To: design team
Subject: kick-off, wire-free robotic lawn mower with a stereo camera

Our customer is a garden brand that sells online. Its buyers want a mower that works without a boundary wire. We plan 20,000 a year.

**What it must do**
- Cut 210 mm wide. The owner sets the cutting height by hand, at least from 35 to 60 mm.
- Mow for 3.5 hours on a charge, at 18 V and an average of 45 W.
- Travel at 0.4 m/s or more, climb 35 per cent and turn on the spot.
- Survive running into a fixed object at full mowing speed, and notice the contact.
- Stay within 640 x 500 x 340 mm and 12.5 kg.
- Be carried by one hand. The grip must bear 190 N, which allows for a jolt.
- Live outdoors and be hosed down: IP56.
- Meet IEC 60335-2-107. That includes a stop control on top, a stop when lifted or tilted, and protection of feet and fingers.

**What it must fit**
- The charging dock is fixed: two upright tongues 10.5 mm thick, 141 mm apart, centred 131 mm above the ground, giving 21 V and 2.5 A.
- The software group has chosen a sealed stereo camera, 102 x 18 x 26 mm with lenses 74 mm apart, and a satellite antenna 56 mm square that needs open sky.

**How it reaches the owner**
It travels alone in a carton by parcel carrier, and nobody sets it up for the buyer. It must come through ISTA 3A undamaged. The owner must be able to replace worn or broken running parts with ordinary hand tools, so that a damaged part does not bring back a whole mower.

**Our means**
We have machining, sheet-metal, moulding and electronics assembly, with regular suppliers for castings, forgings, extrusions, rubber, springs, welding, surface treatment and prototypes.

---

## What the lawn and the owner ask

I plan on 11 kg, or 108 N, which leaves 1.5 kg under the limit. On a 35 per cent slope gravity takes 108 x 0.33 = 36 N, and rolling in grass perhaps 15 N. Energy is 45 W x 3.5 h = 158 Wh. The other cases are a 190 N pull on the handle, a full-speed bump, and a stone caught under the cutter.

## Where the main choices fall

| Choice | Taken | Also weighed | Why it loses |
|---|---|---|---|
| Drive | two rear wheels, two front casters | four driven wheels | two more gearmotors at 717 g use 1.43 of the 1.5 kg in hand, and fixed front wheels scrub the turf in a turn on the spot |
| Cutting height | the cutter moves in the body | the body moves on its wheels | a 25 mm range would shift the charging contacts by 25 mm against a fixed dock |
| Cutter | disc with three swinging blades | rigid bar, 210 x 18 x 2 | at 3,000 rpm a stone meets the bar's 11 J, against about 1 J in one blade that can fold away |
| Weatherproofing | sealed tub and lid under a loose shell | sealed shell | every port, key and light in the shell would need its own seal |
| Collision | sliding front bumper | floating shell | 12 mm of travel would use up the 3.7 mm between camera and window |

The casters swivel 339 mm ahead of the rear axle. The cutter hangs between, 157 mm ahead of the axle. The battery stands behind the axle and loads the driven wheels.

## Climbing and turning

The studded wheels are 204 mm across. The slope needs 51 N x 0.102 m / 2 = 2.6 N m at each. A 42 mm planetary gearmotor gives 5 N m rated and 6.4 peak, and 45 rpm gives 0.48 m/s. The two motors lie in line across the tub.

If one wheel takes the rear's whole load on a climb, about 75 N, it acts 24 mm outside the gearbox's face. Two 8 x 19 x 6 bearings, centred at 5 and 11 mm, carry it. The outer one sees 75 x 19 / 6 = 240 N. They sit in a flange that enters the tub from outside on an O-ring, so the whole drive goes in from the side.

Each caster wheel hangs on a one-sided steel arm with 14 mm of trail. Its stem drops 8 mm when the nose is lifted, and a magnet in the stem reports it.

## Setting the height without a spindle nut

The motor stands in a cup that slides in a fixed guide. A dial turns a drum through 100 degrees, and three ramps lift the cup's lugs by 40 mm. At the lugs' 49 mm radius a smooth ramp would rise at 25 degrees, and the cutter could run down a greased one. The ramps therefore have nine level treads, 5 mm apart. Fins above the lugs push the cutter down again. A ball plunger marks each setting.

## Keeping feet and fingers from the blades

The blades pivot at 80 mm and reach 105 mm. Each weighs about 2.6 g and pulls with 0.0026 x 0.088 x 314² = 23 N. A shield moves with them and carries a comb of 64 teeth, which reaches 10 mm below the blades with gaps of 6 to 7 mm. Fixed double walls hang beside the cutter.

At peak torque the wheels push with 2 x 6.4 / 0.102 = 125 N, which one tooth may have to bear. The blade motor gives 0.2 N m at 3,000 rpm, or about 60 W.

## Meeting a tree

The bumper hangs on three sliders in one line, so a corner can give alone. Two springs rise from 15 to 42 N over 12 mm and absorb 28.5 N x 0.012 m = 0.34 J. That is 11 kg at 0.25 m/s. At 0.48 m/s there is 1.27 J, and the rest goes into the tub's wall. Two magnets on the bumper pass under sensors, which report a bump after 2 mm.

## Keeping the electronics dry

A 3.8 mm silicone cord lies in a 3 mm deep groove round the tub's rim, squeezed by 21 per cent. Motor and dial shafts have lip seals, rubber caps cover the casters' stems, a bellows joins the cutter's cup to the tub, and leads pass grommets, an O-ring or a sealed socket. Camera and antenna stand on the lid under the plastic hood, which passes the satellite signal and shields both in the carton.

Shell and lid shrink differently. One round cup therefore fixes the shell, and the other screw positions are slotted toward it, by up to 1.4 mm each way.

## Materials and processes at 20,000 a year

| Pieces | Material | Process | What it asks |
|---|---|---|---|
| Tub, guide, hatch, wheel bodies | PP-GF30 | injection moulding | draft, even walls, rounded roots |
| Lid | PC-ABS | injection moulding | flat sealing flange |
| Shell, handle and face, bumper, dial, stop key, hub covers | ASA | injection moulding | slides for side openings |
| Top panel, window, light tray, diffuser, shield | PC | injection moulding | gates away from visible faces; rounded roots at the shield's teeth, still to be modelled |
| Motor flanges, motor cup, blade disc | PA6-GF30 | injection moulding | flanges' bearing seats bored |
| Drum, drum cap, bumper sliders | acetal | injection moulding | open ramps, no unscrewing core |
| Caster wheels and caps | PP | injection moulding | split at mid-tread, seats bored |
| Tyres | TPE | moulded over the rims | keys in the rim |
| Rim seal; bellows | silicone; EPDM | rubber moulding | splits for the folds |
| Caster arms; stems | S355; stainless 304 | stamping; cold heading | one bend; riveted end |
| Blades; contacts; heat spreader | stainless 420; phosphor bronze; aluminium 5052 | stamping | blades hardened and ground |
| Wheel hubs; disc hub | sintered stainless; aluminium 6061 | sintering; turning | constant section, and a sintering supplier, still to be found; true seat |
| Lens seals, hatch gasket | foam | die cutting | flat outline |
| Springs; six boards | stainless 304; FR4 | coiling; etching and reflow | closed ends; screw bosses or bonding |

Bought in: gearmotors, blade motor, battery, camera, antenna, bearings, shaft seals, switch, vent, magnets and screws. The 18 V, 10 Ah pack holds 180 Wh.

## Leads that move, and the stop circuit

The blade motor's lead lies in half a turn above the motor, which takes up the 40 mm stroke. The leads from the nose run through forks along the tub's walls. The stop key works magnetic sensors through the lid, so no wire crosses to it. Its latches cut the drives' supply and release relays that short all three motors.

## Building and opening it

The tub takes its fittings and drives first, then bellows, guide, drum, cup and drum cap. Bumper, casters and boards follow, then seal and lid. The shell is plugged into a sealed socket on the lid and screwed on from below. The window, dial, wheels, shield, blade disc and battery come last. Blades, shield, wheels, caster wheels and battery come off from outside with screwdriver, hexagon keys and a spanner. Motors and caster arms need the shell and lid off, and the arms the sensor board too.

## Check against the brief

| Target | Verdict |
|---|---|
| 210 mm cut; 35 to 60 mm high | met: 210 mm; 30 to 70 mm |
| 3.5 h at 45 W | 158 of 180 Wh with a new pack; losses, ageing and the brakes' current must fit in the 12 per cent left, or 22.5 / 3.5 = 6.4 W; to be added up once the brakes are chosen, with a larger pack if they need more, and tested |
| 0.4 m/s; turn on the spot | met: 0.48 m/s; driven wheels either side, free casters |
| 35 per cent slope | torque met; grip on wet grass to be tested |
| 640 x 500 x 340 mm | met: 566 x 441 x 302 mm |
| 12.5 kg | planned at 11 kg without the brakes; to be weighed with them |
| 190 N on the handle | estimated 16 to 25 MPa against ASA's 45; to be tested |
| Bump at full speed | contact sensed after 2 mm; springs alone cover 11 kg at 0.25 m/s, without the drives' push; the rest to be tested; missed at a stake until one tooth of the shield has taken 1.44 J |
| IP56, IEC 60335-2-107, ISTA 3A | missed: the stopped mower can creep on a slope, and the stop when lifted comes too late at the rear; the rest to be tested, ISTA 3A once carton and padding are drawn |
| Parcel carrier | open: at 180 Wh the pack is over the 100 Wh of the eased transport rules and travels as class 9 dangerous goods, to which the carrier must agree |
| Dock | met: contacts 141 mm apart, spanning 119 to 149 mm in height; a 10.5 mm tongue spreads their 7.4 mm throats by 1.6 mm a side |
| Camera and antenna | both fit, with tops at 244.5 and 230 mm under a hood whose inside is above 250 mm there; reception through it to be tested |
| Owner's repairs | met from outside for blades, shield, all wheels and battery; motors and caster arms need the shell and lid off |

Trade-offs I accept, save three that must be put right before release:
- The controller slows the mower to 0.23 m/s where the camera sees something near. At 12.5 kg that bump brings 0.5 x 12.5 x 0.23² = 0.33 J against the springs' 0.34, which leaves nothing for their tolerance, the drives' push or the spinning rotors, so the speed must be set lower once these are worked out. What the camera misses is still met at full speed: the tub's wall must then take at least 1.44 - 0.34 = 1.1 J, which stays open until its stress is worked out and tested.
- A rigid stake that meets one comb tooth at full speed can crack a shield of PP-GF30, and a crack opens the way to the blades. The shield, which comes off after the blade disc, is therefore of PC, which is tougher. The wheels' 125 N at a tooth's tip put 125 x 12 / 27 = 56 MPa on its root, close to the 60 at which PC yields. A thin peg in a gap at the comb's side can push a tooth sideways, where it is only 4.5 mm thick: 125 x 12 / 20.25 = 74 MPa, so it would stay bent and widen the gap. The teeth must therefore become at least 5.2 mm wide, which brings this down to 56 too. Their roots, still sharp in the model, must be rounded by 1 mm, because PC cracks from a sharp corner. As 56 is only 7 per cent under yield and leaves out the stress peak at the root, the final width has still to be calculated. The stake's blow has still to be proved with 0.5 x 12.5 x 0.48² = 1.44 J on a single tooth, at the full 12.5 kg, and counts as missed until then; the shield may bend closer to the blades, but must not touch them.
- With the drives off, the shorted motors let it creep on a slope. Both gearmotors therefore need a brake that closes without current, which takes mass from the 1.5 kg in hand and current all the time it mows; as the leads run, there is no room for them. The encoders' sockets are 46 mm apart, and the leads take all of it: 14 mm each to turn, and 18 mm between them. With the sockets at the side, each brake would have to be shorter than 27 mm; such a brake and the leads' new way are still to be worked out.
- A lift by the handle may leave the casters down, so a tilt sensor has to catch it. That sensor must stay silent on a 35 per cent slope, so the rear can rise 339 x 0.33 = 112 mm from level ground with the blades turning, and nearly twice that with the nose uphill: the rear needs a lift sensor of its own, whose place is still to be worked out.
- A little rain can stand round the handle's feet, outside the dry room.
- The cut ends 115 mm inside the mower's side, so edges need trimming.

The model below has no brakes and no lift sensor at the rear, and its shield still has the narrow teeth with sharp roots and is not yet proved against a stake. I will not release it until all three are put right and the open points above are settled.

design.py (build123d, millimetres) builds the pieces and their assembly, and ends with product, the parts list, where each made piece names the folder of its shop programs. Its other words: bodies: what moves as one, the first standing still; joins: how the copies of a body hold; joints: a tree, each at 0 in the pose drawn; after: joints that move first; holds_by: the pair that keeps a setting, or hand, or load; lifted: off the floor for this move; stops: copies that meet at the end of a range; followers: pushed along until they touch; rolls: how it runs on the floor; springs: their two ends; cables: drawn only; order: each copy with the way it comes from, and how far; show: about six seconds of the product at work; along: threaded on before the wire is fixed; slings: cloth or cord fast to two bodies; in_place: wound, tied or threaded where it sits; yearly: how many are made in a year; spec: the ratings, loads, sizes and flows of such a product; turn: leaves its place by turning; drives: what moves each axis; tools: tool points with their payload. Part 1 of 4:

FILE: design.py
"""Wire-free robotic lawn mower with a stereo camera: 210 mm cut, two driven wheels, two casters."""
import functools
import math

from build123d import *

# The origin is on the floor under the rear axle; the nose points to -y.

# ---- Moulding
THICK_WALL, WALL, THIN_WALL, RIB = 3.5, 3, 2.5, 2
DRAFT, BORE_DRAFT, GLUE_GAP = 1, 0.6, 0.1
FLOOR_R, CORNER_R, ROOT_R = 2, 1.5, 1  # inside corners: of the tub's floor and flange, between walls, and at the roots of ribs and bosses
BEARING_PRESS, SEAT_LEAD = 0.07, 0.5  # bearing seats are bored after moulding
BIG_SCREW, BIG_PILOT, BIG_CLEAR, BIG_BOSS = 4.2, 3.3, 4.5, 8.5  # thread-forming screws
SMALL_SCREW, SMALL_PILOT, SMALL_CLEAR, SMALL_BOSS = 2.9, 2.25, 3.2, 6
M4, M4_CLEAR, M6, M6_CLEAR = 4, 4.5, 6, 6.2

# ---- Axes
AXLE_Z, WHEEL_X = 102, 208  # WHEEL_X: the wheel's outer face
CASTER_X, SWIVEL_Y, TRAIL, CASTER_R = 107, -339, 14, 43
CASTER_DROP = 8
DISC_Y = -157
CUT_LOW, CUT_HEIGHT, CUT_HIGH, CUT_STEP = 30, 50, 70, 5
DIAL_SWING = 50  # degrees each way
BUMPER_TRAVEL, BUMPER_YAW, KEY_TRAVEL = 12, 3.1, 6

# ---- Shell
HEM_Z, BROW_Z, ARCH_Z = 52, 105, 160  # lower edge: at the sides, over the bumper, behind the wheels
# Half the nose, from the middle round to the side: hem x, y; belt line x, y, z; crease x, y, z
NOSE = [(0, -437, 0, -422, 162, 0, -414, 172), (47, -433, 45, -418, 162, 44, -410, 172),
        (94, -422, 90, -409, 162, 85, -401, 172), (133, -406, 127, -395, 161, 117, -386, 172),
        (160, -383, 153, -374, 161, 136, -363, 176), (179, -342, 171, -338, 160, 145, -329, 183),
        (193, -279, 182, -277, 159, 149, -272, 192), (199, -210, 186, -210, 157, 150, -208, 202),
        (199, -140, 186, -140, 156, 150, -140, 210), (199, 0, 186, 0, 156, 165, 0, 215),
        (199, 160, 186, 160, 156, 175, 160, 215)]
NOSE_R = 340  # its curve in plan, at the light
# The dome over the crease: y; z in the middle, 100 out and 150 out
DOME = [(-450, 156, 152, 146), (-414, 173, 168, 161), (-385, 183, 178, 170), (-350, 192, 189, 178),
        (-300, 205, 202, 187), (-250, 218, 213, 195), (-200, 229, 222, 203), (-140, 236, 228, 210),
        (-70, 237, 229, 213), (0, 232, 224, 208), (70, 218, 210, 195), (170, 184, 176, 162)]
# The hood and the deck behind it: y; crown z; shoulder x, z; foot x, z; blends at shoulder and foot
HOOD = [(-380, 259, 72, 255, 87, 182, 17, 4), (-350, 259, 73, 255, 88, 190, 17, 5),
        (-300, 259, 75, 254, 95, 203, 19, 8), (-250, 257.5, 77, 253, 100, 214, 17, 10),
        (-200, 255.5, 78, 251, 101, 222, 15, 10), (-140, 253, 78, 248, 101, 228, 13, 10),
        (-70, 250, 78, 245, 98, 230, 11, 9), (0, 243, 78, 239, 94, 226, 10, 8),
        (50, 233, 76, 229, 91, 217, 9, 7), (110, 216, 74, 212, 89, 200, 9, 7)]
VISOR = [(-349, 155), (-351, 205), (-353, 230), (-359, 251), (-376, 268)]  # the hood's front edge: y, z
PLINTH = [(0, -399), (42, -394), (69, -383), (82, -364), (84, -335)]  # the lip before the hood: x, y
PLINTH_Z, PLINTH_SLOPE, PLINTH_FLARE = 184, 13, 7
SILL = [(-375, 188), (-367, 192.5), (-361, 199), (-354, 203.5), (-344, 205.5)]  # y, z
# The waist between the wheels and the tail: z; front y; side x; tail y; front and tail corner radii
WAIST = [(40, -136, 150, 124, 18, 75), (186, -139, 144, 119, 22, 72), (265, -143, 81, 56, 50, 30)]
SHELL_RIBS = [(y, 112, 170) for y in (-296, -250, -210, -170)] + [(-102, 112, 176), (-60, 112, 176), (0, 112, 176)]  # y, inner x, lower z
NOTCH_Y, NOTCH_R, ARCH_Y = -240, 22, -78
ARCH_LEAN = 4  # degrees, of the arch's front edge, where the mould's halves shut on each other
RETURN_Y, RETURN_X, RETURN_Z = NOTCH_Y + 5, 171, (174, 56)  # the wall that turns in behind the bumper's end: inner x; root and lower edge
PORT_X, PORT_Z, PORT_W, PORT_H, PORT_R = 70.5, 131, 51, 34, 9
LIGHT_Z, LIGHT_W, LIGHT_H, LIGHT_DEPTH = 153, 66, 11, 6
WINDOW_Y, WINDOW_T, WINDOW_LEDGE, WINDOW_CHAMFER = -346, 2, 4, 0.4
WINDOW_SILL_Z, WINDOW_CROWN_Z, WINDOW_FOOT_X, WINDOW_SHOULDER = 204, 254.5, 80, (68, 250)
LENS_X, LENS_Z, LENS_GLASS_D, GLASS_T, LENS_HOLE_D = 37, 230, 30, 0.7, 20
BARREL_D, LENS_SEAL_D, LENS_SEAL_T, LENS_GAP = 29, 34, 5, 3.7  # a foam ring, free and fitted, shuts the room between glass and lens
PANEL_W, PANEL_FRONT, PANEL_REAR, PANEL_BOW, PANEL_T = 128, -255, -57, 7, 2
DECK_Z, DECK_Y, DECK_FALL, DECK_R = 258, -250, 2.4, 680  # the panel's crown, its fall to the tail and its radius
FINGER_RECESS = 19
PANEL_COLLAR_D, PANEL_COLLAR_Z, DIAL_HOLE_D = 56, 255, 24
RAIN_Y, RAIN_D, TOUCH_X, TOUCH_D = -110, 12, (14.5, 27.5), 11  # rain pins flush in the panel, and four touch keys under it
PANEL_BOARD_DEPTH, POCKET_DEPTH, POCKET_DRAFT, POCKET_LEAD_X, POCKET_HOLE_D = 3, 13, 3.5, -21, 7  # below the panel's face

# ---- Handle: the corners of half the loop, from the foot up: outer x, z; inner x, z; front y and rear y, outside and inside
HANDLE = [(86, 213, 53, 213, 14, 14, 42, 42), (86, 223, 53, 223, 14, 14, 42, 42), (84, 235, 54, 235, 15, 14, 42, 47),
          (78, 250, 59, 250, 34, 35, 60, 73), (69, 277, 54, 272, 56, 58, 81, 93), (59, 297, 49, 286, 64, 66, 89, 96),
          (28, 302, 24, 291, 67, 69, 93, 96)]
HANDLE_SEAT_Z, HANDLE_EDGE_R = HANDLE[0][1], 3.5
HANDLE_SCREW_X, HANDLE_SCREW_Y = (63.5, 75.5), (27.5, 36)
HANDLE_SCREWS = [(s * x, y) for s in (1, -1) for x in HANDLE_SCREW_X for y in HANDLE_SCREW_Y]

# ---- Dial and stop key
DIAL_D, DIAL_RIBS, DIAL_Z = 67, 42, 256
DIAL_BAND, DIAL_TOP, DIAL_TOP_D = (4, 16), 22.5, 56  # heights above its lower edge
KEY_Y, KEY_W, KEY_L, KEY_TOP_Z, KEY_ARCH = -75, 70, 26, 262, 2
KEY_FLOOR_Z, KEY_POST_X, KEY_POST_D, KEY_STEM_D, KEY_STEM_Z = 237, 19, 7.5, 13, 221.5
KEY_ROOF_Z = KEY_TOP_Z - 3.5
KEY_FOOT_Z, KEY_GUIDE_Z = KEY_FLOOR_Z + KEY_TRAVEL + 1, (KEY_STEM_Z + 1.5, KEY_ROOF_Z - KEY_TRAVEL)  # the guide's top is the key's stop
CATCH_L, CATCH_W, CATCH_T, CATCH_WINDOW, BARB = 16, 9, 2.2, (5, -13, -9), 0.7  # under the dial; the window's width and ends
BARB_ANGLE = 35  # of its holding face, from level: the dial pulls off with about 30 N
KEY_DRAINS = [((7, 14), (s * 30.5, 0)) for s in (1, -1)] + [((9, 5), (s * 13.5, t * 10)) for s in (1, -1) for t in (1, -1)]  # size and place
KEY_SPRING = dict(wire=0.7, outer=10.5, active_coils=6, free_length=28)
MAGNET_D, SMALL_MAGNET_D, MAGNET_H = 10, 6, 3

# ---- Bumper: half its outline, x, y at the lower edge
BUMPER = [(0, -446), (46, -441), (94, -429), (137, -412), (167, -386), (185, -348), (197, -289), (202, -230)]
BUMPER_TOP_Z, BUMPER_END_Y, BUMPER_END_R, BUMPER_LEAN, BUMPER_LEDGE = 103.5, -256, 20, 1.5, 19
GUARD_Y = -279  # the tub's wall across the front of the cutter, on which the bumper stops
TONGUE_W, TONGUE_Y, TONGUE_Z, SKID_X = 154, GUARD_Y - WALL / 2 - BUMPER_TRAVEL, BUMPER_TOP_Z - THICK_WALL, 30
TONGUE_ROOT_R = 20  # where the tongue meets the ledge, which a corner hit bends
RAIL_W, RAIL_Y, RAIL_GAP = 16, -252, 27  # two rails lengthen the tongue's guide to 110, through gaps in that wall
SLIDE_X, SLIDE_Y, SLIDE_Z = 68, -362, TONGUE_Z - 0.2
SLIDER_D, SLIDER_FLANGE, SLIDER_SEAT = 9, (17, 2), 1
SLIDERS = [(x, SLIDE_Y) for x in (0, SLIDE_X, -SLIDE_X)]  # the middle one guides, so that a corner can give alone; the outer ones stop it
POST_X, POST_Y, POST_W, POST_TOP_Z = 50, -346, 11.5, 147  # carry the magnets and the springs
BUMPER_SPRING, BUMPER_SPRING_FITTED = dict(wire=1, outer=11, active_coils=8, free_length=42), 35
SPRING_Y, SPRING_Z, SPIGOT = POST_Y + POST_W / 2, BUMPER_TOP_Z + BUMPER_SPRING["outer"] / 2 + 0.5, (2.5, 7, 8.6)  # the spring's seat on the post
BUMPER_WAY_IN = 14  # it goes on so far forward, with its springs free, and is then slid back

# ---- Drive wheel: z runs outward from the outer face
WHEEL_W, RIM_R, RING_R, TYRE_R = 52, 90.5, 81, 96
STUDS, STUD_ROWS, STUD_FOOT_D, STUD_D, STUD_TIP_D = 30, (-9, -26, -43), 9, 6.5, 4.5
WEB_Z, COVER_SCREW_R, COVER_WELL_D = -7, 58, 9
COVER_R, COVER_Z, COVER_WALL = 76, -1, 2.4
SPOKE_W, SPOKE_TOP_W, SPOKE_Z, SPOKE_KNEE_R = 21, 13, 7, 65
CROWN_R, CROWN_FOOT_R, CROWN_Z, BADGE_R = 42.5, 56, 12.5, 25
RIM_W, RIM_LIP, WHEEL_RINGS, WHEEL_BOSS_D = 48, 2, (34, 68), 27
TYRE_KEYS, HUB_AF, HUB_R, HUB_L, HUB_PLAY, SHAFT_D, SHAFT_FLAT = 6, 19, 2, 18, 0.1, 8, 7

# ---- Caster: z runs along the axle, toward the arm
CASTER_W, CASTER_FACE_R, CASTER_SCREW_R, CASTER_WELL_D = 36, 32, 26, 8.5
CASTER_BEARING, CASTER_SPACER = (8, 22, 7), 8  # 608
ARM_T, ARM_W, ARM_GAP, ARM_TOP_Z = 3, 26, 22, 99
ARM_R, ARM_EYE = 3, 11  # inside the bend, and round the holes
SHOULDER_D, SHOULDER_L, SHOULDER_THREAD, SHOULDER_HEAD = 8, 30, 11, (13, 5.5)  # ISO 7379
BUSH_ID, BUSH_OD, BUSH_L, BUSH_FLANGE = 8, 10, 10, (15, 1)  # in bores that are reamed to 10 H7
STEM_D, STEM_COLLAR, STEM_RIVET, STEM_TOP_Z = 7.85, (13, 2), (9, 1.5), 147.5  # 0.15 of play at least, so that it drops when wet too
CLIP = (7, 14, 0.9)  # DIN 6799: groove, outside, thickness

# ---- Tub and lid
TUB_X, TUB_FRONT, TUB_REAR, TUB_FRONT_R, TUB_REAR_R = 122, -378, 94, 26, 60  # outside, at the rim
FLOOR_Z, SUMP_Z, SUMP_FRONT, RIM_Z, LID_Z = 104, 60, -38, 155, 158
GROOVE_W, SEAL_D, FLANGE_W, LUG_OUT, LUG_D = 4.5, 3.8, 7, 11, 9
LID_SCREW_X, LID_SCREW_Y = (-37, 0, 37), (-310, -220, -140, -45)  # along the front and the sides
SHELL_SCREW_Y, SHELL_BOSS_ROOFS = (-272, -88), (195, 194.5, 197.5)
DOWEL_Y, DOWEL_D, DOWEL_TOP_Z, PILOT_PLAY, CUP_H = -175, 5, 169, 0.3, 3  # pins locate the lid, and cups the shell and the guide
SHELL_DRIFT = 0.0032  # of their length, by which shell and lid may differ: the shell is fixed in one cup, and all else is slotted toward that
GUARD_X, WING_X, WING_FRONT, WING_REAR, WING_RIBS = TUB_X - 2.6, 166, GUARD_Y - THICK_WALL / 2, -149, (-246, -188)
COLLAR_R, COLLAR_Z, GUIDE_SCREW_R = 59, 117, 69
TOWER_D, TOWER_FOOT_Z, TOWER_TOP_Z, TOWER_RIB_Z = 15, ARM_TOP_Z + STEM_COLLAR[1] + BUSH_FLANGE[1], 134, 126
CLIP_Z, STEM_MAGNET_Z, STEM_CAP = TOWER_TOP_Z + BUSH_FLANGE[1] + CASTER_DROP, STEM_TOP_Z - MAGNET_H / 2, (14.6, 23, 1.2)  # the cap's bore, depth and wall
WELL_Y, WELL_W, WELL_L, WELL_R, WELL_TOP_Z = 50, 113.5, 47.5, 4, 141  # the battery's
BATTERY, BATTERY_Z, TERMINAL_AT = (110, 44, 78), 61, (24, 61)  # the pack plugs itself onto a terminal block in the well's roof
TERMINAL_BODY, TERMINAL_FLANGE, TERMINAL_SCREW_X, TERMINAL_Z = (26, 11), (46, 14, 2.5), 18.5, 151
TERMINAL_BLADE, TERMINAL_PITCH, TERMINAL_POLES = (0.8, 7, 10), 6.5, 4  # thickness, width, and depth in the pack
HATCH_W, HATCH_L, HATCH_R, HATCH_SCREWS = 132, 80, 7, [(x, WELL_Y + y) for x in (52, 0, -52) for y in (33, -33)]
GASKET_T, SQUEEZED_T, GASKET_HOLE_D = 2, 1.4, 8  # the hatch's gasket, free and fitted
PAD_X, PAD_D, PAD_BORE, PAD_SCREW_R = 133, 56, 48, 34  # where the motor flanges sit
SWITCH_AT, SWITCH_D, VENT_AT, VENT_D = (93, 52), 20, (-93, 52), 12
GROMMET_Z, GROMMET_D, LID_GROMMET_D, NOSE_LEADS = 124, 14, 8, [(0, 2.5, 2.5), (2, -1.5, 2), (-2, -1.5, 2)]
CONTACT_Y, CONTACT_Z, CONTACT_H, CONTACT_T, CONTACT_PITCH = -383.5, 134, 30, 0.4, 16
CONTACT_BASE, CONTACT_FOLDS = 34, [(90, 1, 18), (140, 2.3, 14.5), (120, 2.3, 8)]  # heel, tip and throat: angle, inside radius and the flat after it
CONTACT_TAB = (4.8, 7)  # for a push-on receptacle
CHEEK_X, CHEEK_L, HEEL_X = 21.3, 19.5, 15  # ribs behind the contact's legs and under its heels
TRAY, TRAY_WALL, TRAY_LEDGE_Z, TRAY_Y, TRAY_SCREW = (71, 21, 10), 2, 5, -398, (24, -16)  # the lamps' potting tray
FORK_X, FORK_Y, FORK_GAP, FORK_H = 96, (-290, -200, -110), 13, 22  # hold the cables
LID_TIERS = [(216, -338, 78, 42, 183), (196, -84, 68, 32, 196), (146, -333, -48, 14, 215)]  # width, front, rear, corner radius, top
LID_TOP_Z = LID_TIERS[-1][-1]
CAMERA, CAMERA_Y, CAMERA_SCREW_X, CAMERA_FOOT = (102, 18, 26), -314, 57, (126, 22, 2.5)
CAMERA_HOLE_D, ANTENNA_Y, ANTENNA = 12, -268, (56, 8, 36, 7)  # base and patch: side and height
ANTENNA_LEAD, FENCE_Y = (48, -268), -226  # the fence keeps the lid's leads off the drum
PANEL_SOCKET, SOCKET_THREAD, SOCKET_FACE, SOCKET_TAIL = (-56, -112), 10, 8, 10  # M8, A-coded, four pins
M8, PLUG_REACH, PLUG_TURN, PLUG_ARM, PLUG_D = 8, 6.5, 19, 24, 12.5

# ---- Boards: middle x, y and underside z; size; screws about the middle
BOARD_T, BOARD_HOLE, BOARD_R = 1.6, 3.2, 3
DRIVE_BOARD = ((0, -17, 149), (170, 110), [(52, 48), (-52, 48), (77, -28), (-77, -28), (0, -48)])
VISION_BOARD = ((0, -270, 127), (120, 76), [(x, y) for x in (54, -54) for y in (11, -11)])
SENSOR_BOARD = ((0, -349, 152.5), (222, 36), [(80, 0), (-80, 0)])
KEY_BOARD = ((0, KEY_Y, 208.8), (56, 28), [(22, 0), (-22, 0)])
LIGHT_BOARD = ((0, TRAY_Y - TRAY_LEDGE_Z + BOARD_T, LIGHT_Z), (66, 16), [])  # stands upright
PANEL_BOARD = ((0, 0, -PANEL_BOARD_DEPTH - BOARD_T), (68, 22), [])  # lies with the panel's fall, about the rain pins
# Their sockets, about the middle
DRIVE_SOCKETS = dict(battery=(30, 47), thermistor=(19, 50), switch=(62, 33), charge=(78, -12), left=(-21, -46), right=(-57, -46), blade=(60, -46),
                     key=(-78, 18), sensor=(-78, 1), light=(-78, -14), vision=(-68, 44))
XT30_H, MICRO_FIT_H, VH_H, XH_H, GH_H = 20, 17.6, 16.5, 10, 7.5  # how high the plugs stand, mated
VISION_SOCKETS = dict(drive=(-42, 30), camera=(0, -31), antenna=(48, 30))
SENSOR_SOCKET, KEY_SOCKETS, LIGHT_LEAD = (-72, 11), dict(drive=(8, 8), panel=(-9, 8)), (-15, -4.5)
PROCESSOR, PAD_T, PAD_GAP, SPREADER, SPREADER_T, SPREADER_R, FIN_H = (23, 2.5), 2, 1.5, (120, 44), 2, 2, 30

# ---- Wheel drive: z runs outward from the gearbox's face
GEARBOX_X, GEARBOX_D, GEARBOX_L, GEARMOTOR_L, ENCODER_L, GEARBOX_PCD = 158, 42, 50, 67, 14, 35
WHEEL_BEARING, SHAFT_SEAL = (8, 19, 6), (8, 16, 4)  # 698
FLANGE_D, FLANGE_T, FLANGE_FLOOR, O_RING, GEARBOX_PILOT_L = 80, 4, 3.5, (48, 2), 2
BEARINGS_END, ANVIL_HOLE_D = GEARBOX_PILOT_L + 2 * WHEEL_BEARING[2], 14  # an anvil backs the inner rings through that hole while the shaft goes in
SEAL_FLOOR = BEARINGS_END + 1.5  # the seal is pressed in last, from outside

# ---- Cutter: z runs up from the blades' underside
BLADE, BLADE_EYE, BLADE_HOLE, BLADE_BEVEL, BLADE_LAND, PIVOT_R = (35, 18, 0.6), 10, 6, 20, 0.1, 80
PIVOT_SHOULDER, PIVOT_HEAD, INSERT = (5.6, 1), (10, 2), (5, 6)
DISC_R, DISC_RIM_Z, DISC_SEAT_Z, DISC_SCREW_R, DISC_PILOT_D = 89, 8, 12.5, 15, 14
DISC_HUB_D, DISC_HUB_T, DISC_BOSS_D, DISC_HUB_TOP, SET_SCREW_Z = 40, 6, 20, 25, 21.5
DISC_HUB_CHAMFER, DISC_BORE_CHAMFER, DISC_PILOT_PLAY = 0.5, 0.3, 0.1
BLADE_SEAL, BLADE_SHAFT_END = (10, 16, 4), DISC_SEAT_Z - THIN_WALL + 0.5  # the shaft steps down from 10, and its end screw draws the hub onto that shoulder
SHIELD_R, SHIELD_HOLE_R, SHIELD_SCREW_R, SHIELD_EDGE_Z = 112, 24, 31.5, 2
COMB_TEETH, COMB_W, COMB_Z = 64, 4.5, -10  # a comb all round the blades: its gaps pass grass, but no finger
COMB_R, COMB_TIP, COMB_RIB_Z = 115.5, 3, 13  # its teeth are raked fins under a rim, and run out as ribs up the skirt
CUP_R, CUP_Z, CUP_TOP, LUG_Z, LUG_T, LUG_R = 41.25, 29.5, 114.5, 105, 4, 51.5
MOTOR_D, MOTOR_L, MOTOR_PCD = 52, 55, 36
BELLOWS_R, BELLOWS_FOLDS, BELLOWS_WALL, FOLD_R = (46.5, 56.5), 4, 1.2, 0.5
BELLOWS_LIP, BEAD_H, LIP_GAP = 1, 0.6, 1.2  # each lip seals by a bead, which its clamp squeezes by a quarter

# ---- Height setting: z from the floor
GUIDE_Z, GUIDE_LOW, GUIDE_TOP, GUIDE_BORE_R, GUIDE_R = COLLAR_Z + LIP_GAP, 104, 186, 41.15, 44.9
DRUM_Z, DRUM_TOP, DRUM_R, DRUM_SCREW_R, DRUM_SCREW_ANGLE = GUIDE_Z + WALL, 188, 53, 58.5, 40
DRUM_LEAD = 0.7  # the chamfer of its bore, which clears the guide's rounded root
SETTINGS, TREAD = (CUT_HIGH - CUT_LOW) // CUT_STEP + 1, (-1.4, 2.1)  # the ramps are level for so many degrees about each setting
FIN_R, FIN_PLAY = (47.2, 50.2), 3  # fins under the cap hold the lugs down on their ramps
CAP_R, CAP_SHOULDER_Z, CABLE_ANGLE, CABLE_R = 56, 197, 50, 30
DETENT_R, DETENT_ANGLE, NOTCH_W, STOP_PIN_D, PLUNGER_BOSS_D = 47, 230, 3.6, 6, 10
PLUNGER, PLUNGER_COLLAR, PLUNGER_BALL, PLUNGER_STROKE, PLUNGER_Z = (6, 7), (6.5, 1), 5, 1.6, DRUM_TOP + WALL + 0.6
SPINDLE_TIP_D, SPINDLE_FLAT, SPINDLE_PLAY, SPINDLE_TOP_Z, DIAL_SEAL = 15, 5, 0.15, 276, (16, 30, 7)
SPINDLE_FLAT_Z = DIAL_Z - CATCH_L - 1


# ---------------------------------------------------------------- Features
def rise(angle):
    return math.tan(math.radians(angle))


def polar(r, angle):
    return r * math.cos(math.radians(angle)), r * math.sin(math.radians(angle))


def around(r, count, start=0):
    return [polar(r, start + 360 * k / count) for k in range(count)]


def paired(*points):
    """Each point and its mirror image across the mower's middle."""
    return [(side * x, *rest) for x, *rest in points for side in (1, -1)]


def lathe(*outline):
    """An outline of (r, z), revolved about z."""
    return Solid.revolve(Face(Wire.make_polygon([(r, 0, z) for r, z in outline])), 360, Axis.Z)


def turned(*outline, at=((0, 0),), mode=Mode.ADD):
    with Locations(*at):
        add(lathe(*outline), mode=mode)


def pin(d, root, tip, draft=DRAFT):
    """A drafted round, d across at its tip and wider at its root."""
    return lathe((0, root), (d / 2 + abs(tip - root) * rise(draft), root), (d / 2, tip), (0, tip))


def bosses(places, d, root, tip, draft=DRAFT, mode=Mode.ADD):
    with Locations(*places):
        add(pin(d, root, tip, draft), mode=mode)


def holes(places, d, mouth, floor, draft=0):
    """Holes, d across at the mouth."""
    bosses(places, d - 2 * abs(floor - mouth) * rise(draft), mouth, floor, draft, Mode.SUBTRACT)


def seat_r(d, height):
    """The radius of a seal's moulded seat, so high above its floor; it is tight there."""
    return d / 2 - 0.04 + height * rise(BORE_DRAFT - 0.08)


def pilot(d, mouth, floor):
    """A cored hole for a thread-forming screw, with its lead-in."""
    way, taper = math.copysign(0.6, floor - mouth), abs(floor - mouth) * rise(BORE_DRAFT - 0.05)
    return lathe((0, mouth), (d / 2 + 0.6, mouth), (d / 2 + 0.03, mouth + way), (d / 2 + 0.03 - taper, floor), (0, floor))


def pilots(places, d, mouth, floor):
    with Locations(*places):
        add(pilot(d, mouth, floor), mode=Mode.SUBTRACT)


def pilot_cup(root, way=1, longer=0):
    """A ring with a lead-in, which takes the end of a screw boss; it may be longer along x."""
    r, top = (BIG_BOSS + PILOT_PLAY) / 2, root + way * CUP_H
    outside, inside = [(r + 2.1, root), (r + 2, top)], [(r, root), (r + 0.05, top - way), (r + 0.9, top)]
    if not longer:
        return lathe(*outside, *inside[::-1])
    slot = lambda rings: Solid.make_loft([Pos(0, 0, z) * oblong(2 * r + longer, 2 * r, r).faces()[0].outer_wire() for r, z in rings], True)
    return slot(outside).cut(slot(inside))


def drafted(sketch, root, tip, draft=DRAFT, plane=Plane.XY):
    """The sketch, laid at the height root of the plane and drawn to the height tip, narrowing as it goes."""
    face = plane.offset(root) * sketch.faces()[0]
    way = plane.z_dir * (tip - root)
    face = face if face.normal_at().dot(way) > 0 else -face
    return Solid.extrude_taper(face, way, draft) if draft else Solid.extrude(face, way)


def oblong(w, l, r=0, at=(0, 0)):
    with BuildSketch(mode=Mode.PRIVATE) as sketch:
        with Locations(at):
            if not r:
                Rectangle(w, l)
            elif 2 * r >= min(w, l):
                SlotOverall(max(w, l), min(w, l), rotation=90 * (l > w))
            else:
                RectangleRounded(w, l, r)
    return sketch.sketch


def outline(*corners):
    """A polygon; a third number at a corner rounds it."""
    with BuildSketch(mode=Mode.PRIVATE) as sketch:
        add(Face(Wire.make_polygon([c[:2] for c in corners])))
        for corner in corners:
            if len(corner) > 2:
                fillet(sketch.vertices().sort_by_distance((*corner[:2], 0))[0], corner[2])
    return sketch.sketch


def sector(inner, outer, start, end):
    """A piece of a ring between two angles."""
    arc = lambda r: Edge.make_three_point_arc(*((*polar(r, a), 0) for a in (start, (start + end) / 2, end)))
    return Face(Wire([arc(inner), arc(outer), *(Edge.make_line((*polar(inner, a), 0), (*polar(outer, a), 0)) for a in (start, end))]))


def across(sketch, half):
    """A side outline of (y, z), drawn right across."""
    return drafted(sketch, -half, half, 0, Plane.YZ)


def rib(a, b, root, tip, thick=RIB):
    """A straight rib from a to b in plan, thick at its root."""
    (ax, ay), (bx, by) = a, b
    blade = drafted(oblong(math.hypot(bx - ax, by - ay), thick), root, tip, BORE_DRAFT)
    return blade.moved(Location(((ax + bx) / 2, (ay + by) / 2, 0), math.degrees(math.atan2(by - ay, bx - ax))))


def inside_corners(shape, where=lambda middle: True):
    """The edges at which two faces meet in a sharp inside corner, chosen by where their middle lies."""
    sides, corners = {}, []
    for face in shape.faces():
        for edge in face.edges():
            sides.setdefault(edge, []).append((edge, face))
    for (edge, face), (_, other) in (pair for pair in sides.values() if len(pair) == 2):
        a, b = face.normal_at(edge @ 0.5), other.normal_at(edge @ 0.5)
        if a.get_angle(b) > 40 and a.cross(b).dot(edge % 0.5) < 0 and where(edge @ 0.5):
            corners.append(edge)
    return corners


def add_rounded(builder, features, radius=ROOT_R):
    """Adds walls, ribs or bosses, and rounds the inside corners that they make."""
    before = [edge @ 0.5 for edge in inside_corners(builder.part)]
    add(features)
    fillet(inside_corners(builder.part, lambda middle: all((middle - other).length > 0.01 for other in before)), radius)


def off_axis(point, centre=(0, 0)):
    return math.hypot(point.X - centre[0], point.Y - centre[1])


# ---------------------------------------------------------------- The skin; inset gives the room inside it
def symmetric(half, steps):
    """A spline through half an outline and its mirror image."""
    run = [0]
    for step in steps[::-1] + steps:
        run.append(run[-1] + step)
    return Edge.make_spline([Vector(-p.X, p.Y, p.Z) for p in half[:0:-1]] + list(half), parameters=run)


def spacing(points):
    return [(b - a).length for a, b in zip(points, points[1:])]


def shut(edge):
    return Wire([edge, Edge.make_line(edge @ 1, edge @ 0)])


def plan(half, inset, height):
    """A symmetric outline in plan, moved inward, at the z that height gives for each y."""
    points = [Vector(x, y) for x, y in half]
    line = symmetric(points, spacing(points))
    moved = [p + Vector(0, 0, 1).cross(line.tangent_at(line.param_at_point(p))) * inset for p in points]
    return shut(symmetric([Vector(p.X, p.Y, height(p.Y)) for p in moved], spacing(points)))


def skirt(inset):
    """From the hem to the belt line, and on through the crease to a plane above the dome."""
    rows = [(Vector(*r[:2], HEM_Z), Vector(*r[2:5]), Vector(*r[5:])) for r in NOSE]
    steps = spacing([r[1] for r in rows])
    line, rings = symmetric([r[1] for r in rows], steps), []
    for hem, belt, crease in rows:
        along, low, high = line.tangent_at(line.param_at_point(belt)), belt - hem, crease - belt
        n, m = along.cross(low).normalized(), along.cross(high).normalized()
        knee = belt - (n + m) * (inset / (1 + n.dot(m)))
        top = (knee.Y / 3 + 321 - knee.Z) / (high.Z - high.Y / 3)
        rings.append((knee + low * ((HEM_Z - 2 * inset - knee.Z) / low.Z), knee, knee + high * top))
    return Solid.make_loft([shut(symmetric(ring, steps)) for ring in zip(*rings)], ruled=True)


def arches(grid, inset, floor):
    """A loft along y through half sections, each shut at the floor; they lean back by the draft."""
    steps, wires = spacing(grid[len(grid) // 2]), []
    lean = lambda p: p + Vector(0, (p.Z - LENS_Z) * rise(DRAFT), 0)
    for i, row in enumerate(grid):
        ways = [Vector(1, 0, 0), *((b - a).normalized() + (c - b).normalized() for a, b, c in zip(row, row[1:], row[2:])), row[-1] - row[-2]]
        normals = [way.cross(b - a).normalized() for way, a, b in zip(ways, grid[max(i - 1, 0)], grid[min(i + 1, len(grid) - 1)])]
        edge = symmetric([lean(p - Vector(n.X, 0, n.Z) * (inset / (1 - n.Y ** 2))) for p, n in zip(row, normals)], steps)
        feet = [lean(Vector(p.X, row[0].Y, floor)) for p in (edge @ 1, edge @ 0)]
        wires.append(Wire([edge, *Wire.make_polygon([edge @ 1, *feet, edge @ 0], close=False).edges()]))
    return Solid.make_loft(wires)


def dome(inset):
    return arches([[Vector(x, y, z) for x, z in ((0, a), (50, a - (a - b) / 6), (100, b), (150, c), (215, 3 * c - 2 * b))]
                   for y, a, b, c in DOME], inset, 20)


def blend(a, corner, b, shares):
    return [a * (1 - t) ** 2 + corner * 2 * t * (1 - t) + b * t * t for t in shares]


def hood_section(y, top, shoulder_x, shoulder_z, foot_x, foot_z, shoulder_r, foot_r):
    crown, flat = Vector(0, y, top), Vector(shoulder_x / 2.4, y, top)
    shoulder, foot = Vector(shoulder_x, y, shoulder_z), Vector(foot_x, y, foot_z)
    side, out = (foot - shoulder).normalized(), Vector(1, 0, -rise(30)).normalized()
    a, b, c = shoulder - (shoulder - flat).normalized() * shoulder_r, shoulder + side * shoulder_r, foot - side * foot_r
    return [*blend(crown, flat, a, (0, 0.4, 0.75)), *blend(a, shoulder, b, (0, 0.25, 0.5, 0.75, 1)), (b + c) / 2,
            *blend(c, foot, foot + out * foot_r, (0, 0.5, 1)), foot + out * (foot_r + 8)]


def before_visor(back=0):
    """All that lies in front of the hood's edge."""
    edge = Edge.make_spline([Vector(-150, y + back, z) for y, z in VISOR])
    a, b = edge @ 0, edge @ 1
    rest = Wire.make_polygon([b, (b.X, -480, b.Z), (a.X, -480, a.Z), a], close=False)
    return Solid.extrude(Face(Wire([edge, *rest.edges()])), (300, 0, 0))


def hood(inset):
    """The room inside it begins behind the window's bulkhead."""
    rows = [(WINDOW_Y + WINDOW_T + inset, *HOOD[1][1:5], HOOD[1][5] + 2, *HOOD[1][6:]), *HOOD[2:]] if inset else HOOD
    whole = arches([hood_section(*row) for row in rows], inset, 160)
    return whole if inset else whole.cut(before_visor())


def plinth(inset):
    top = lambda y: PLINTH_Z + (y - PLINTH[0][1]) * rise(PLINTH_SLOPE) - inset
    foot = lambda y: top(y) - 2.6 * PLINTH_FLARE
    return Solid.make_loft([plan(PLINTH, inset / 2 - 2 * PLINTH_FLARE, foot), plan(PLINTH, inset / 2, top)], ruled=True)


def sill(inset):
    """Rises from the plinth to the window, and narrows to the front as the plinth does."""
    half = WINDOW_FOOT_X + 2 - inset
    toe, *between, top = (Vector(-half, y + inset * 0.6, z - inset * 0.85) for y, z in SILL)
    rest = Wire.make_polygon([top, top + (0, 8, 0), (top.X, top.Y + 8, toe.Z - 8), toe - (0, 0, 8), toe], close=False)
    bar = Solid.extrude(Face(Wire([Edge.make_spline([toe, *between, top]), *rest.edges()])), (2 * half, 0, 0))
    rings = [plan(PLINTH, inset + lean, lambda y: z) for z, lean in ((toe.Z - 10, -1), (top.Z + 2, 3))]
    return bar.intersect(Solid.make_loft(rings, ruled=True)).solid()


def waist(inset):
    """The room of the wheels and all behind the tail."""
    rings = []
    for k, (z, front, side, tail, front_r, tail_r) in enumerate(WAIST):
        front, side, tail, front_r, tail_r = front - inset, side - inset, tail - inset, front_r + inset, tail_r - inset
        ring = outline((260, front), (260, 220), (-260, 220), (-260, front), (-side, front, front_r),
                       (-side, tail, tail_r), (side, tail, tail_r), (side, front, front_r))
        rings.append(Plane.XY.offset(z - 0.4 * inset * bool(k)) * ring.faces()[0].outer_wire())
    return Solid.make_loft(rings, ruled=True)


@functools.cache
def skin(inset=0):
    return skirt(inset).intersect(dome(inset)).solid().fuse(hood(inset)).fuse(plinth(inset)).fuse(sill(inset)).cut(waist(inset)).solid()


def deck_height(y):
    return DECK_Z - (y - DECK_Y) * rise(DECK_FALL)


def under_deck(depth):
    """A round bar whose top lies depth under the panel's face."""
    start = PANEL_FRONT - 80
    axis = Plane((0, start, deck_height(start) - DECK_R * math.hypot(1, rise(DECK_FALL))), x_dir=(1, 0, 0), z_dir=(0, 1, -rise(DECK_FALL)))
    return Solid.make_cylinder(DECK_R - depth, 450, axis)


def panel_outline(grow=0, longer=0):
    x, front, rear = PANEL_W / 2 + grow, PANEL_FRONT - grow, PANEL_REAR + grow + longer
    with BuildSketch(mode=Mode.PRIVATE) as sketch:
        with BuildLine():
            ThreePointArc((-x, front), (0, front + PANEL_BOW), (x, front))
            Line((x, front), (x, rear))
            ThreePointArc((x, rear), (0, rear + 1.5 * PANEL_BOW), (-x, rear))
            Line((-x, rear), (-x, front))
        make_face()
        fillet(sketch.vertices(), 10 + grow)
    return sketch.sketch


def window_outline(grow=0):
    """In x and z."""
    (x, z), foot, sill_z = WINDOW_SHOULDER, WINDOW_FOOT_X + grow, WINDOW_SILL_Z - min(grow, 0)
    x, z = x + grow, z + grow
    with BuildSketch(mode=Mode.PRIVATE) as sketch:
        with BuildLine():
            Polyline((-x, z), (-foot, sill_z), (foot, sill_z), (x, z))
            ThreePointArc((x, z), (0, WINDOW_CROWN_Z + grow), (-x, z))
        make_face()
        fillet([v for v in sketch.vertices() if v.Y > LENS_Z], 16 + grow)
        fillet([v for v in sketch.vertices() if v.Y < LENS_Z], 2)
    return sketch.sketch


def from_front(sketch, mouth, floor, draft=0):
    """An outline in x and z, drawn from y = mouth back to y = floor."""
    return drafted(sketch, -mouth, -floor, draft, Plane.XZ)


def window_pocket():
    floor = WINDOW_Y + WINDOW_T
    rings = [Plane.XZ.offset(-y) * Pos(0, -sink) * window_outline(grow).faces()[0].outer_wire()
             for y, grow, sink in ((floor, 0, -0.3), (floor - 32, 2.5, 0.7))]
    return Solid.make_loft(rings, ruled=True)


def nose_y(z):
    """The middle of the nose at that height."""
    hem, belt, belt_z = NOSE[0][1], NOSE[0][3], NOSE[0][4]
    return hem + (belt - hem) * (z - HEM_Z) / (belt_z - HEM_Z)


def nose_openings(start=-440):
    """The two charging ports and the light's slot, from y = start."""
    ports = [from_front(oblong(PORT_W - 1, PORT_H - 1, PORT_R - 1, (x, PORT_Z)), -402, start, -1.5) for x in (PORT_X, -PORT_X)]
    return [*ports, from_front(oblong(LIGHT_W, LIGHT_H, LIGHT_H / 2, (0, LIGHT_Z)), start, -412)]


def hem_cuts(grow=0):
    """The bumper's notch with the skirt's rounded corners, and the arch behind the wheels."""
    low, rear, lean = HEM_Z + grow, WAIST[0][1], (ARCH_Z - HEM_Z - 16) * rise(ARCH_LEAN)
    notch = outline((-480, 0), (-480, BROW_Z + grow), (NOTCH_Y - 4 + grow, BROW_Z + grow, NOTCH_R), (NOTCH_Y + 2 + grow, low + 0.1, 7),
                    (rear - 16 - grow, low + 0.1, 10), (rear + 2 - grow, low + 16), (ARCH_Y - lean - grow, low + 16, 8),
                    (ARCH_Y - grow, ARCH_Z + grow, 8), (230, ARCH_Z + grow), (230, 0))
    return across(notch, 270)


def handle_seat(side, grow=0):
    outer, _, inner, _, front, _, rear, _ = HANDLE[0]
    out, inside, r = side * (outer + 1 + grow), side * (inner - 1 - grow), 1.5 + grow
    return outline((inside, front - 1.3 - grow, r), (out, front - 1.3 - grow, r), (out, rear + 1 + grow, r), (inside, rear + 7 + grow, r))


# ---------------------------------------------------------------- Shell and what it carries
def deck_holes():
    """x, y, the z of the face and the diameter."""
    return [(0, DISC_Y, deck_height(DISC_Y) - PANEL_T, DIAL_HOLE_D), *paired((KEY_POST_X, KEY_Y, KEY_FLOOR_Z, KEY_POST_D + 1)),
            *((x, y, HANDLE_SEAT_Z, BIG_CLEAR) for x, y in HANDLE_SCREWS)]


def on_deck():
    """A frame in the panel's face, at the rain pins."""
    return Location((0, RAIN_Y, deck_height(RAIN_Y)), (-DECK_FALL, 0, 0))


def board_pocket(wall):
    """Takes the panel board; the panel is bonded all round it and shuts it."""
    w, l = (size + 1.6 + 2 * wall for size in PANEL_BOARD[1])
    return on_deck() * drafted(oblong(w, l, BOARD_R + 0.8 + wall), 0, -POCKET_DEPTH - wall, POCKET_DRAFT)


def sunk(wall):
    """The panel's recess with the board's pocket, the stop key's well and the seats of the handle."""
    return [drafted(panel_outline(1 + wall, FINGER_RECESS), 275, 235, 2).cut(under_deck(PANEL_T + wall)), board_pocket(wall),
            drafted(oblong(KEY_W + 2.4 + 2 * wall, KEY_L + 2.4 + 2 * wall, KEY_W, (0, KEY_Y)), 260, KEY_FLOOR_Z - wall),
            *(drafted(handle_seat(side, wall), 250, HANDLE_SEAT_Z - wall, BORE_DRAFT) for side in (1, -1))]


def key_bore(grow=0):
    """Guides the stop key's stem over its whole length, so that the key may be struck at either end."""
    low, high = KEY_GUIDE_Z
    return Pos(0, KEY_Y) * pin(KEY_STEM_D + 0.6 + grow, high, low, BORE_DRAFT)


def shell_room(wall):
    return skin(wall).cut(*sunk(wall)).solid()


def make_shell():
    with BuildPart() as room:
        add(shell_room(WALL))
        add([Solid.make_loft([Plane.XY.offset(z) * oblong(2 * x, 9 + lean, 2, (0, WINDOW_Y + 3)).faces()[0].outer_wire()
                              for x, z, lean in ((WINDOW_FOOT_X + 7, 182, 1), (WINDOW_FOOT_X + 2.5, WINDOW_SILL_Z - 4, 0))], True)])  # cores the hood's feet
        add([Pos(x, y) * pin(BIG_BOSS, 215, LID_Z + WALL, BORE_DRAFT) for x, y, _ in SHELL_SCREWS], mode=Mode.SUBTRACT)
        add([rib((side * inner, y), (side * 205, y), 235, low, 2.4) for side in (1, -1) for y, inner, low in SHELL_RIBS], mode=Mode.SUBTRACT)
        add([drafted(oblong(40, THICK_WALL, at=place), *RETURN_Z, BORE_DRAFT - 0.08) for place in paired((RETURN_X + 20, RETURN_Y))], mode=Mode.SUBTRACT)
    with BuildPart() as shell:
        add(skin())
        add([*sunk(0), window_pocket()], mode=Mode.SUBTRACT)
        add(room.part, mode=Mode.SUBTRACT)
        add([hem_cuts(), *nose_openings(), from_front(window_outline(-WINDOW_LEDGE), WINDOW_Y, WINDOW_Y + 8)], mode=Mode.SUBTRACT)
        add([Pos(0, KEY_Y) * pin(KEY_STEM_D + 5, floor, end) for floor, end in zip((KEY_FLOOR_Z - WALL, KEY_FLOOR_Z), KEY_GUIDE_Z)])
        add([on_deck() * drafted(oblong(2.4, PANEL_BOARD[1][1] - 6, at=place), -POCKET_DEPTH, PANEL_BOARD[0][2], POCKET_DRAFT - 0.3)
             for place in paired((PANEL_BOARD[1][0] / 2 - 3.5, 0))])  # the panel board lies on these
        add([*(drafted(oblong(*size, min(size), (x, KEY_Y + y)), KEY_FLOOR_Z + 0.5, KEY_FLOOR_Z - WALL - 0.5) for size, (x, y) in KEY_DRAINS),
             on_deck() * Pos(POCKET_LEAD_X, 0) * pin(POCKET_HOLE_D, -POCKET_DEPTH, -POCKET_DEPTH - WALL, POCKET_DRAFT)], mode=Mode.SUBTRACT)
        add([key_bore(), *(Pos(x, y) * pin(d, z + 4, z - 2 * WALL, 0) for x, y, z, d in deck_holes()),
             *(Pos(x, y) * pilot(BIG_PILOT, LID_Z + WALL, roof) for x, y, roof in SHELL_SCREWS)], mode=Mode.SUBTRACT)
        # Inside corners: behind the bumper's ends and before the wheels, along the ribs, round the two wells, the handle's seats and the window
        at_seat = lambda p: HANDLE[0][2] - 8 < abs(p.X) < HANDLE[0][0] + 8 and HANDLE[0][4] - 8 < p.Y < HANDLE[0][6] + 12
        fillet(inside_corners(shell.part, lambda p: abs(p.X) > WAIST[0][2] and min(abs(p.Y - RETURN_Y), abs(p.Y - WAIST[1][1])) < 7), CORNER_R)
        fillet(inside_corners(shell.part, lambda p: any(abs(p.Y - y) < RIB and abs(p.X) > inner - 1 for y, inner, _ in SHELL_RIBS)), ROOT_R)
        fillet(inside_corners(shell.part, lambda p: at_seat(p) and p.Z > HANDLE_SEAT_Z + 1), CORNER_R)
        fillet(inside_corners(shell.part, lambda p: at_seat(p) or abs(p.X) < KEY_W / 2 + 7 and RAIN_Y - 16 < p.Y < KEY_Y + 18), ROOT_R - 0.2)
        fillet(inside_corners(shell.part, lambda p: abs(p.Y - WINDOW_Y - WINDOW_T) < 0.01 and abs(p.X) < WINDOW_FOOT_X + 1), ROOT_R - 0.4)
    return shell.part


def make_top_panel():
    with BuildPart() as panel:
        add(drafted(panel_outline(), 235, 275, 0))
        add(under_deck(0), mode=Mode.INTERSECT)
        bosses([(0, DISC_Y)], PANEL_COLLAR_D, 245, PANEL_COLLAR_Z, 5)
        add(under_deck(PANEL_T), mode=Mode.SUBTRACT)
        holes([(0, DISC_Y)], DIAL_HOLE_D, 262, 240)
        holes([(0, RAIN_Y)], RAIN_D + 0.4, 262, 240)
        add(drafted(oblong(KEY_W + 1.6, KEY_L + 1.6, KEY_L, (0, KEY_Y)), 262, 240, 0), mode=Mode.SUBTRACT)
    return panel.part


def make_camera_window():
    """Lies in x and y; z points forward."""
    with BuildPart() as window:
        extrude(Pos(0, 0.3 - LENS_Z) * window_outline(-0.2), WINDOW_T, dir=(0, 0, 1))
        chamfer(window.edges().group_by(Axis.Z)[0], WINDOW_CHAMFER)  # clears the rounded corner of its rebate
        holes(paired((LENS_X, 0)), LENS_GLASS_D + 0.1, WINDOW_T, WINDOW_T - GLASS_T)
        holes(paired((LENS_X, 0)), LENS_HOLE_D, WINDOW_T, 0)  # leaves the dark ledge that the glass is bonded to
    return window.part


def make_lens_seal():
    """Sticks to the window's back."""
    with BuildPart() as seal:
        with BuildSketch():
            Circle(LENS_SEAL_D / 2)
            Circle(LENS_HOLE_D / 2, mode=Mode.SUBTRACT)
        extrude(amount=LENS_SEAL_T)
    return seal.part


def tray_room(depth):
    """The room of the light board, from the tray's rim."""
    w, l, _ = TRAY
    return drafted(oblong(w - 2 * TRAY_WALL, l - 2 * TRAY_WALL, BOARD_R + 0.3), 0, depth)


def make_light_tray():
    """Lies in x and y; z points forward. The light board is potted in it, with its lamps toward the clear floor."""
    (w, l, h), (x, y), t = TRAY, TRAY_SCREW, TRAY_WALL
    with BuildPart() as tray:
        add(drafted(oblong(w, l, BOARD_R + 0.3 + t), 0, h))
        add([drafted(oblong(SMALL_BOSS + 2, -y, SMALL_BOSS, (u, y / 2 - SMALL_BOSS / 2 - 1)), 0, t) for u in (x, -x)])
        add([tray_room(TRAY_LEDGE_Z), drafted(oblong(w - 2 * t - 2.6, l - 2 * t - 2.6, BOARD_R - 1), TRAY_LEDGE_Z, h - t)], mode=Mode.SUBTRACT)
        holes(paired(TRAY_SCREW), SMALL_CLEAR, 0, t)
    return tray.part


def make_light_diffuser():
    """Lies in x and y; z points forward, and its face follows the nose."""
    lean = (nose_y(LIGHT_Z + 1) - nose_y(LIGHT_Z))
    face = lambda depth: Solid.make_cylinder(NOSE_R - depth, 200, Plane((0, 0, LIGHT_DEPTH - NOSE_R), x_dir=(1, 0, 0), z_dir=(0, 1, -lean)).offset(-100))
    with BuildPart() as diffuser:
        add(drafted(oblong(LIGHT_W - 0.05, LIGHT_H - 0.05, LIGHT_H), 1, 12, BORE_DRAFT))
        add(face(0), mode=Mode.INTERSECT)
        add(drafted(oblong(LIGHT_W - 4, LIGHT_H - 4, LIGHT_H), 1, 12, 2).intersect(face(2)), mode=Mode.SUBTRACT)
        fillet(inside_corners(diffuser.part), ROOT_R)
    return diffuser.part

def handle_loft(corners):
    """A loft round the handle's loop, blended at each of its corners. corners gives a section's outline from its width and
    its front and rear y, outside and inside; the outline's first number runs inward from the outer face."""
    rails = []
    for x, y in ((0, 4), (2, 5), (0, 6), (2, 7)):
        half = [Vector(row[x], row[y], row[x + 1]) for row in HANDLE]
        loop = half + [Vector(-p.X, p.Y, p.Z) for p in half[::-1]]
        knots = [loop[0], *((a + b) / 2 for a, b in zip(loop[1:-2], loop[2:-1])), loop[-1]]
        rails.append([p for a, corner, b in zip(knots, loop[1:], knots[1:]) for p in blend(a, corner, b, (0, 1 / 3, 2 / 3))] + [loop[-1]])
    sections = []
    for outer, inner, rear, inner_rear in zip(*rails):
        way = Vector(inner.X - outer.X, 0, inner.Z - outer.Z)
        plane = Plane((outer.X, 0, outer.Z), x_dir=way, z_dir=way.cross(Vector(0, 1, 0)))
        sections.append(plane * outline(*corners(way.length, outer.Y, inner.Y, rear.Y, inner_rear.Y)).faces()[0].outer_wire())
    return Solid.make_loft(sections)


def make_handle():
    """A channel, open to the front, with a sole and two screw blocks in each foot."""
    def section(w, front, inner_front, rear, inner_rear):
        t, y = THIN_WALL, lambda u: front + (inner_front - front) * u / w + WALL
        back = lambda u: rear + (inner_rear - rear) * u / w - WALL
        return ((0, y(0)), (t, y(t)), (t + 0.8, back(t), 1.2), (w - t - 0.8, back(w - t), 1.2), (w - t, y(w - t)),
                (w, y(w)), (w - 0.8, inner_rear, HANDLE_EDGE_R), (0.8, rear, HANDLE_EDGE_R))
    outer, z, inner, _, front, _, rear, _ = HANDLE[0]
    sole = outline((front + WALL + 1.3, z), (rear - 1.5, z), (rear - 1.5, z + WALL), (front + WALL + 2.3, z + THIN_WALL))
    with BuildPart() as handle:
        add(handle_loft(section))
        add([*(Pos(side * (outer + inner) / 2, 0) * across(sole, (outer - inner - 4) / 2) for side in (1, -1)),
             *(from_front(oblong(BIG_BOSS + 0.3, 11.5, 1, (side * x, z + 6.75)), rear - 1, HANDLE_SCREW_Y[0] - BIG_BOSS / 2, BORE_DRAFT)
               for side in (1, -1) for x in HANDLE_SCREW_X)])
        pilots(HANDLE_SCREWS, BIG_PILOT, z, z + 10.8)
    return handle.part


def make_handle_face():
    """Shuts the channel; its step locates it for welding."""
    def section(w, front, inner_front, *_):
        t, y = THIN_WALL + 0.3, lambda u: front + (inner_front - front) * u / w
        return ((0.15, front, 1.5), (w - 0.15, inner_front, 1.5), (w, inner_front + WALL), (w - t, y(w - t) + WALL),
                (w - t - 0.1, y(w - t) + WALL + 1), (t + 0.1, y(t) + WALL + 1), (t, y(t) + WALL), (0, front + WALL))
    with BuildPart() as face:
        add(handle_loft(section))
    return face.part


def spindle_end(root, tip, play=0):
    """The D that joins dial and drum cap."""
    flat = drafted(oblong(10, 30, at=(SPINDLE_FLAT + play / 2 + 5, 0)), tip + 0.1, root - 0.1, BORE_DRAFT)
    return pin(SPINDLE_TIP_D + play, root, tip, BORE_DRAFT).cut(flat)


def spindle_flat(z):
    """The x of the D's flat at that height above the floor."""
    return SPINDLE_FLAT + (SPINDLE_TOP_Z - z) * rise(BORE_DRAFT)


def catch_window():
    """In the dial's catch."""
    width, low, high = CATCH_WINDOW
    return drafted(oblong(width, high - low, at=(0, (low + high) / 2)), SPINDLE_FLAT, SPINDLE_FLAT + 3, 0, Plane.YZ)


def make_dial():
    r, (low, high) = DIAL_D / 2, DIAL_BAND
    with BuildPart() as dial:
        with BuildSketch(Plane.XZ):
            with BuildLine():
                Polyline((0, DIAL_TOP - 1.5), (DIAL_TOP_D / 2 - 1.5, DIAL_TOP - 2.5), (r - 4.4, high - 1), (r - 4.1, 0), (r - 2.8, 0),
                         (r - 0.9, low), (r - 1.1, high + 1), (DIAL_TOP_D / 2, DIAL_TOP))
                TangentArc((0, DIAL_TOP + 1.5), (DIAL_TOP_D / 2, DIAL_TOP), tangent=(1, 0))
                Line((0, DIAL_TOP + 1.5), (0, DIAL_TOP - 1.5))
            make_face()
        revolve(axis=Axis.Z)
        flat = drafted(oblong(10, 30, at=(SPINDLE_FLAT + THICK_WALL + 5, 0)), -0.1, DIAL_TOP, BORE_DRAFT)
        add(pin(SPINDLE_TIP_D + 2 * THICK_WALL, DIAL_TOP - 1, 0).cut(flat))
        fillet(inside_corners(dial.part), CORNER_R)
        turned((0, low), (1.6, low), (1.45, high - 1), (0.6, high), (0, high), at=around(r - 1.6, DIAL_RIBS))
        add(drafted(oblong(CATCH_T, CATCH_W, at=(spindle_flat(DIAL_Z) + SPINDLE_PLAY / 2 + CATCH_T / 2 + 0.05, 0)), 0, -CATCH_L, BORE_DRAFT))
        add([spindle_end(0, SPINDLE_TOP_Z - DIAL_Z, SPINDLE_PLAY), catch_window()], mode=Mode.SUBTRACT)
    return dial.part


def make_stop_key():
    """Its origin lies on the floor under its middle; its stem runs in silicone grease."""
    foot, posts = KEY_FOOT_Z, paired((KEY_POST_X, 0))
    arch_r = KEY_W ** 2 / (8 * KEY_ARCH)
    with BuildPart() as key:
        add(drafted(oblong(KEY_W, KEY_L, KEY_L), foot, KEY_TOP_Z + 1))
        add(Solid.make_cylinder(arch_r, 40, Plane((0, -20, KEY_TOP_Z - arch_r), z_dir=(0, 1, 0))), mode=Mode.INTERSECT)
        chamfer(key.faces().sort_by(Axis.Z)[-1].edges(), 2)
        add(drafted(oblong(KEY_W - 4.4, KEY_L - 4.4, KEY_L), foot, KEY_ROOF_Z), mode=Mode.SUBTRACT)
        fillet(inside_corners(key.part), ROOT_R)
        add_rounded(key, [Pos(*post) * pin(KEY_POST_D - 0.2, KEY_ROOF_Z, KEY_FLOOR_Z - WALL, BORE_DRAFT) for post in posts], ROOT_R / 2)  # inside the springs
        pilots(posts, BIG_PILOT, KEY_FLOOR_Z - WALL, KEY_ROOF_Z + 0.5)
        bosses([(0, 0)], KEY_STEM_D, KEY_ROOF_Z, KEY_STEM_Z, BORE_DRAFT)
        holes([(0, 0)], MAGNET_D - 0.8, KEY_STEM_Z, KEY_ROOF_Z, BORE_DRAFT)
        holes([(0, 0)], MAGNET_D + GLUE_GAP, KEY_STEM_Z, KEY_STEM_Z + MAGNET_H)
    return key.part


# ---------------------------------------------------------------- Bumper
def bumper_profile(inset):
    """Its top and its rounded ends, drawn right across."""
    top, end = BUMPER_TOP_Z - inset, BUMPER_END_Y - inset
    return across(outline((-480, 0), (end + 4, 0), (end - 4, top, BUMPER_END_R - inset), (-480, top)), 250)


def bumper_body(inset):
    lean = lambda z: inset + (z - HEM_Z) * rise(BUMPER_LEAN)
    band = Solid.make_loft([plan(BUMPER, lean(z), lambda y: z) for z in (HEM_Z - inset, BUMPER_TOP_Z - inset + 5)], ruled=True)
    return band.intersect(bumper_profile(inset)).solid()


def spigot_windows():
    """Under the springs' seats, which the core forms through them."""
    w, length, _ = SPIGOT
    return [drafted(oblong(w + 2.5, length + 1.5, at=place), TONGUE_Z - 1, SPRING_Z - SPIGOT[2] / 2, 3) for place in paired((POST_X, SPRING_Y + length / 2 + 0.9))]
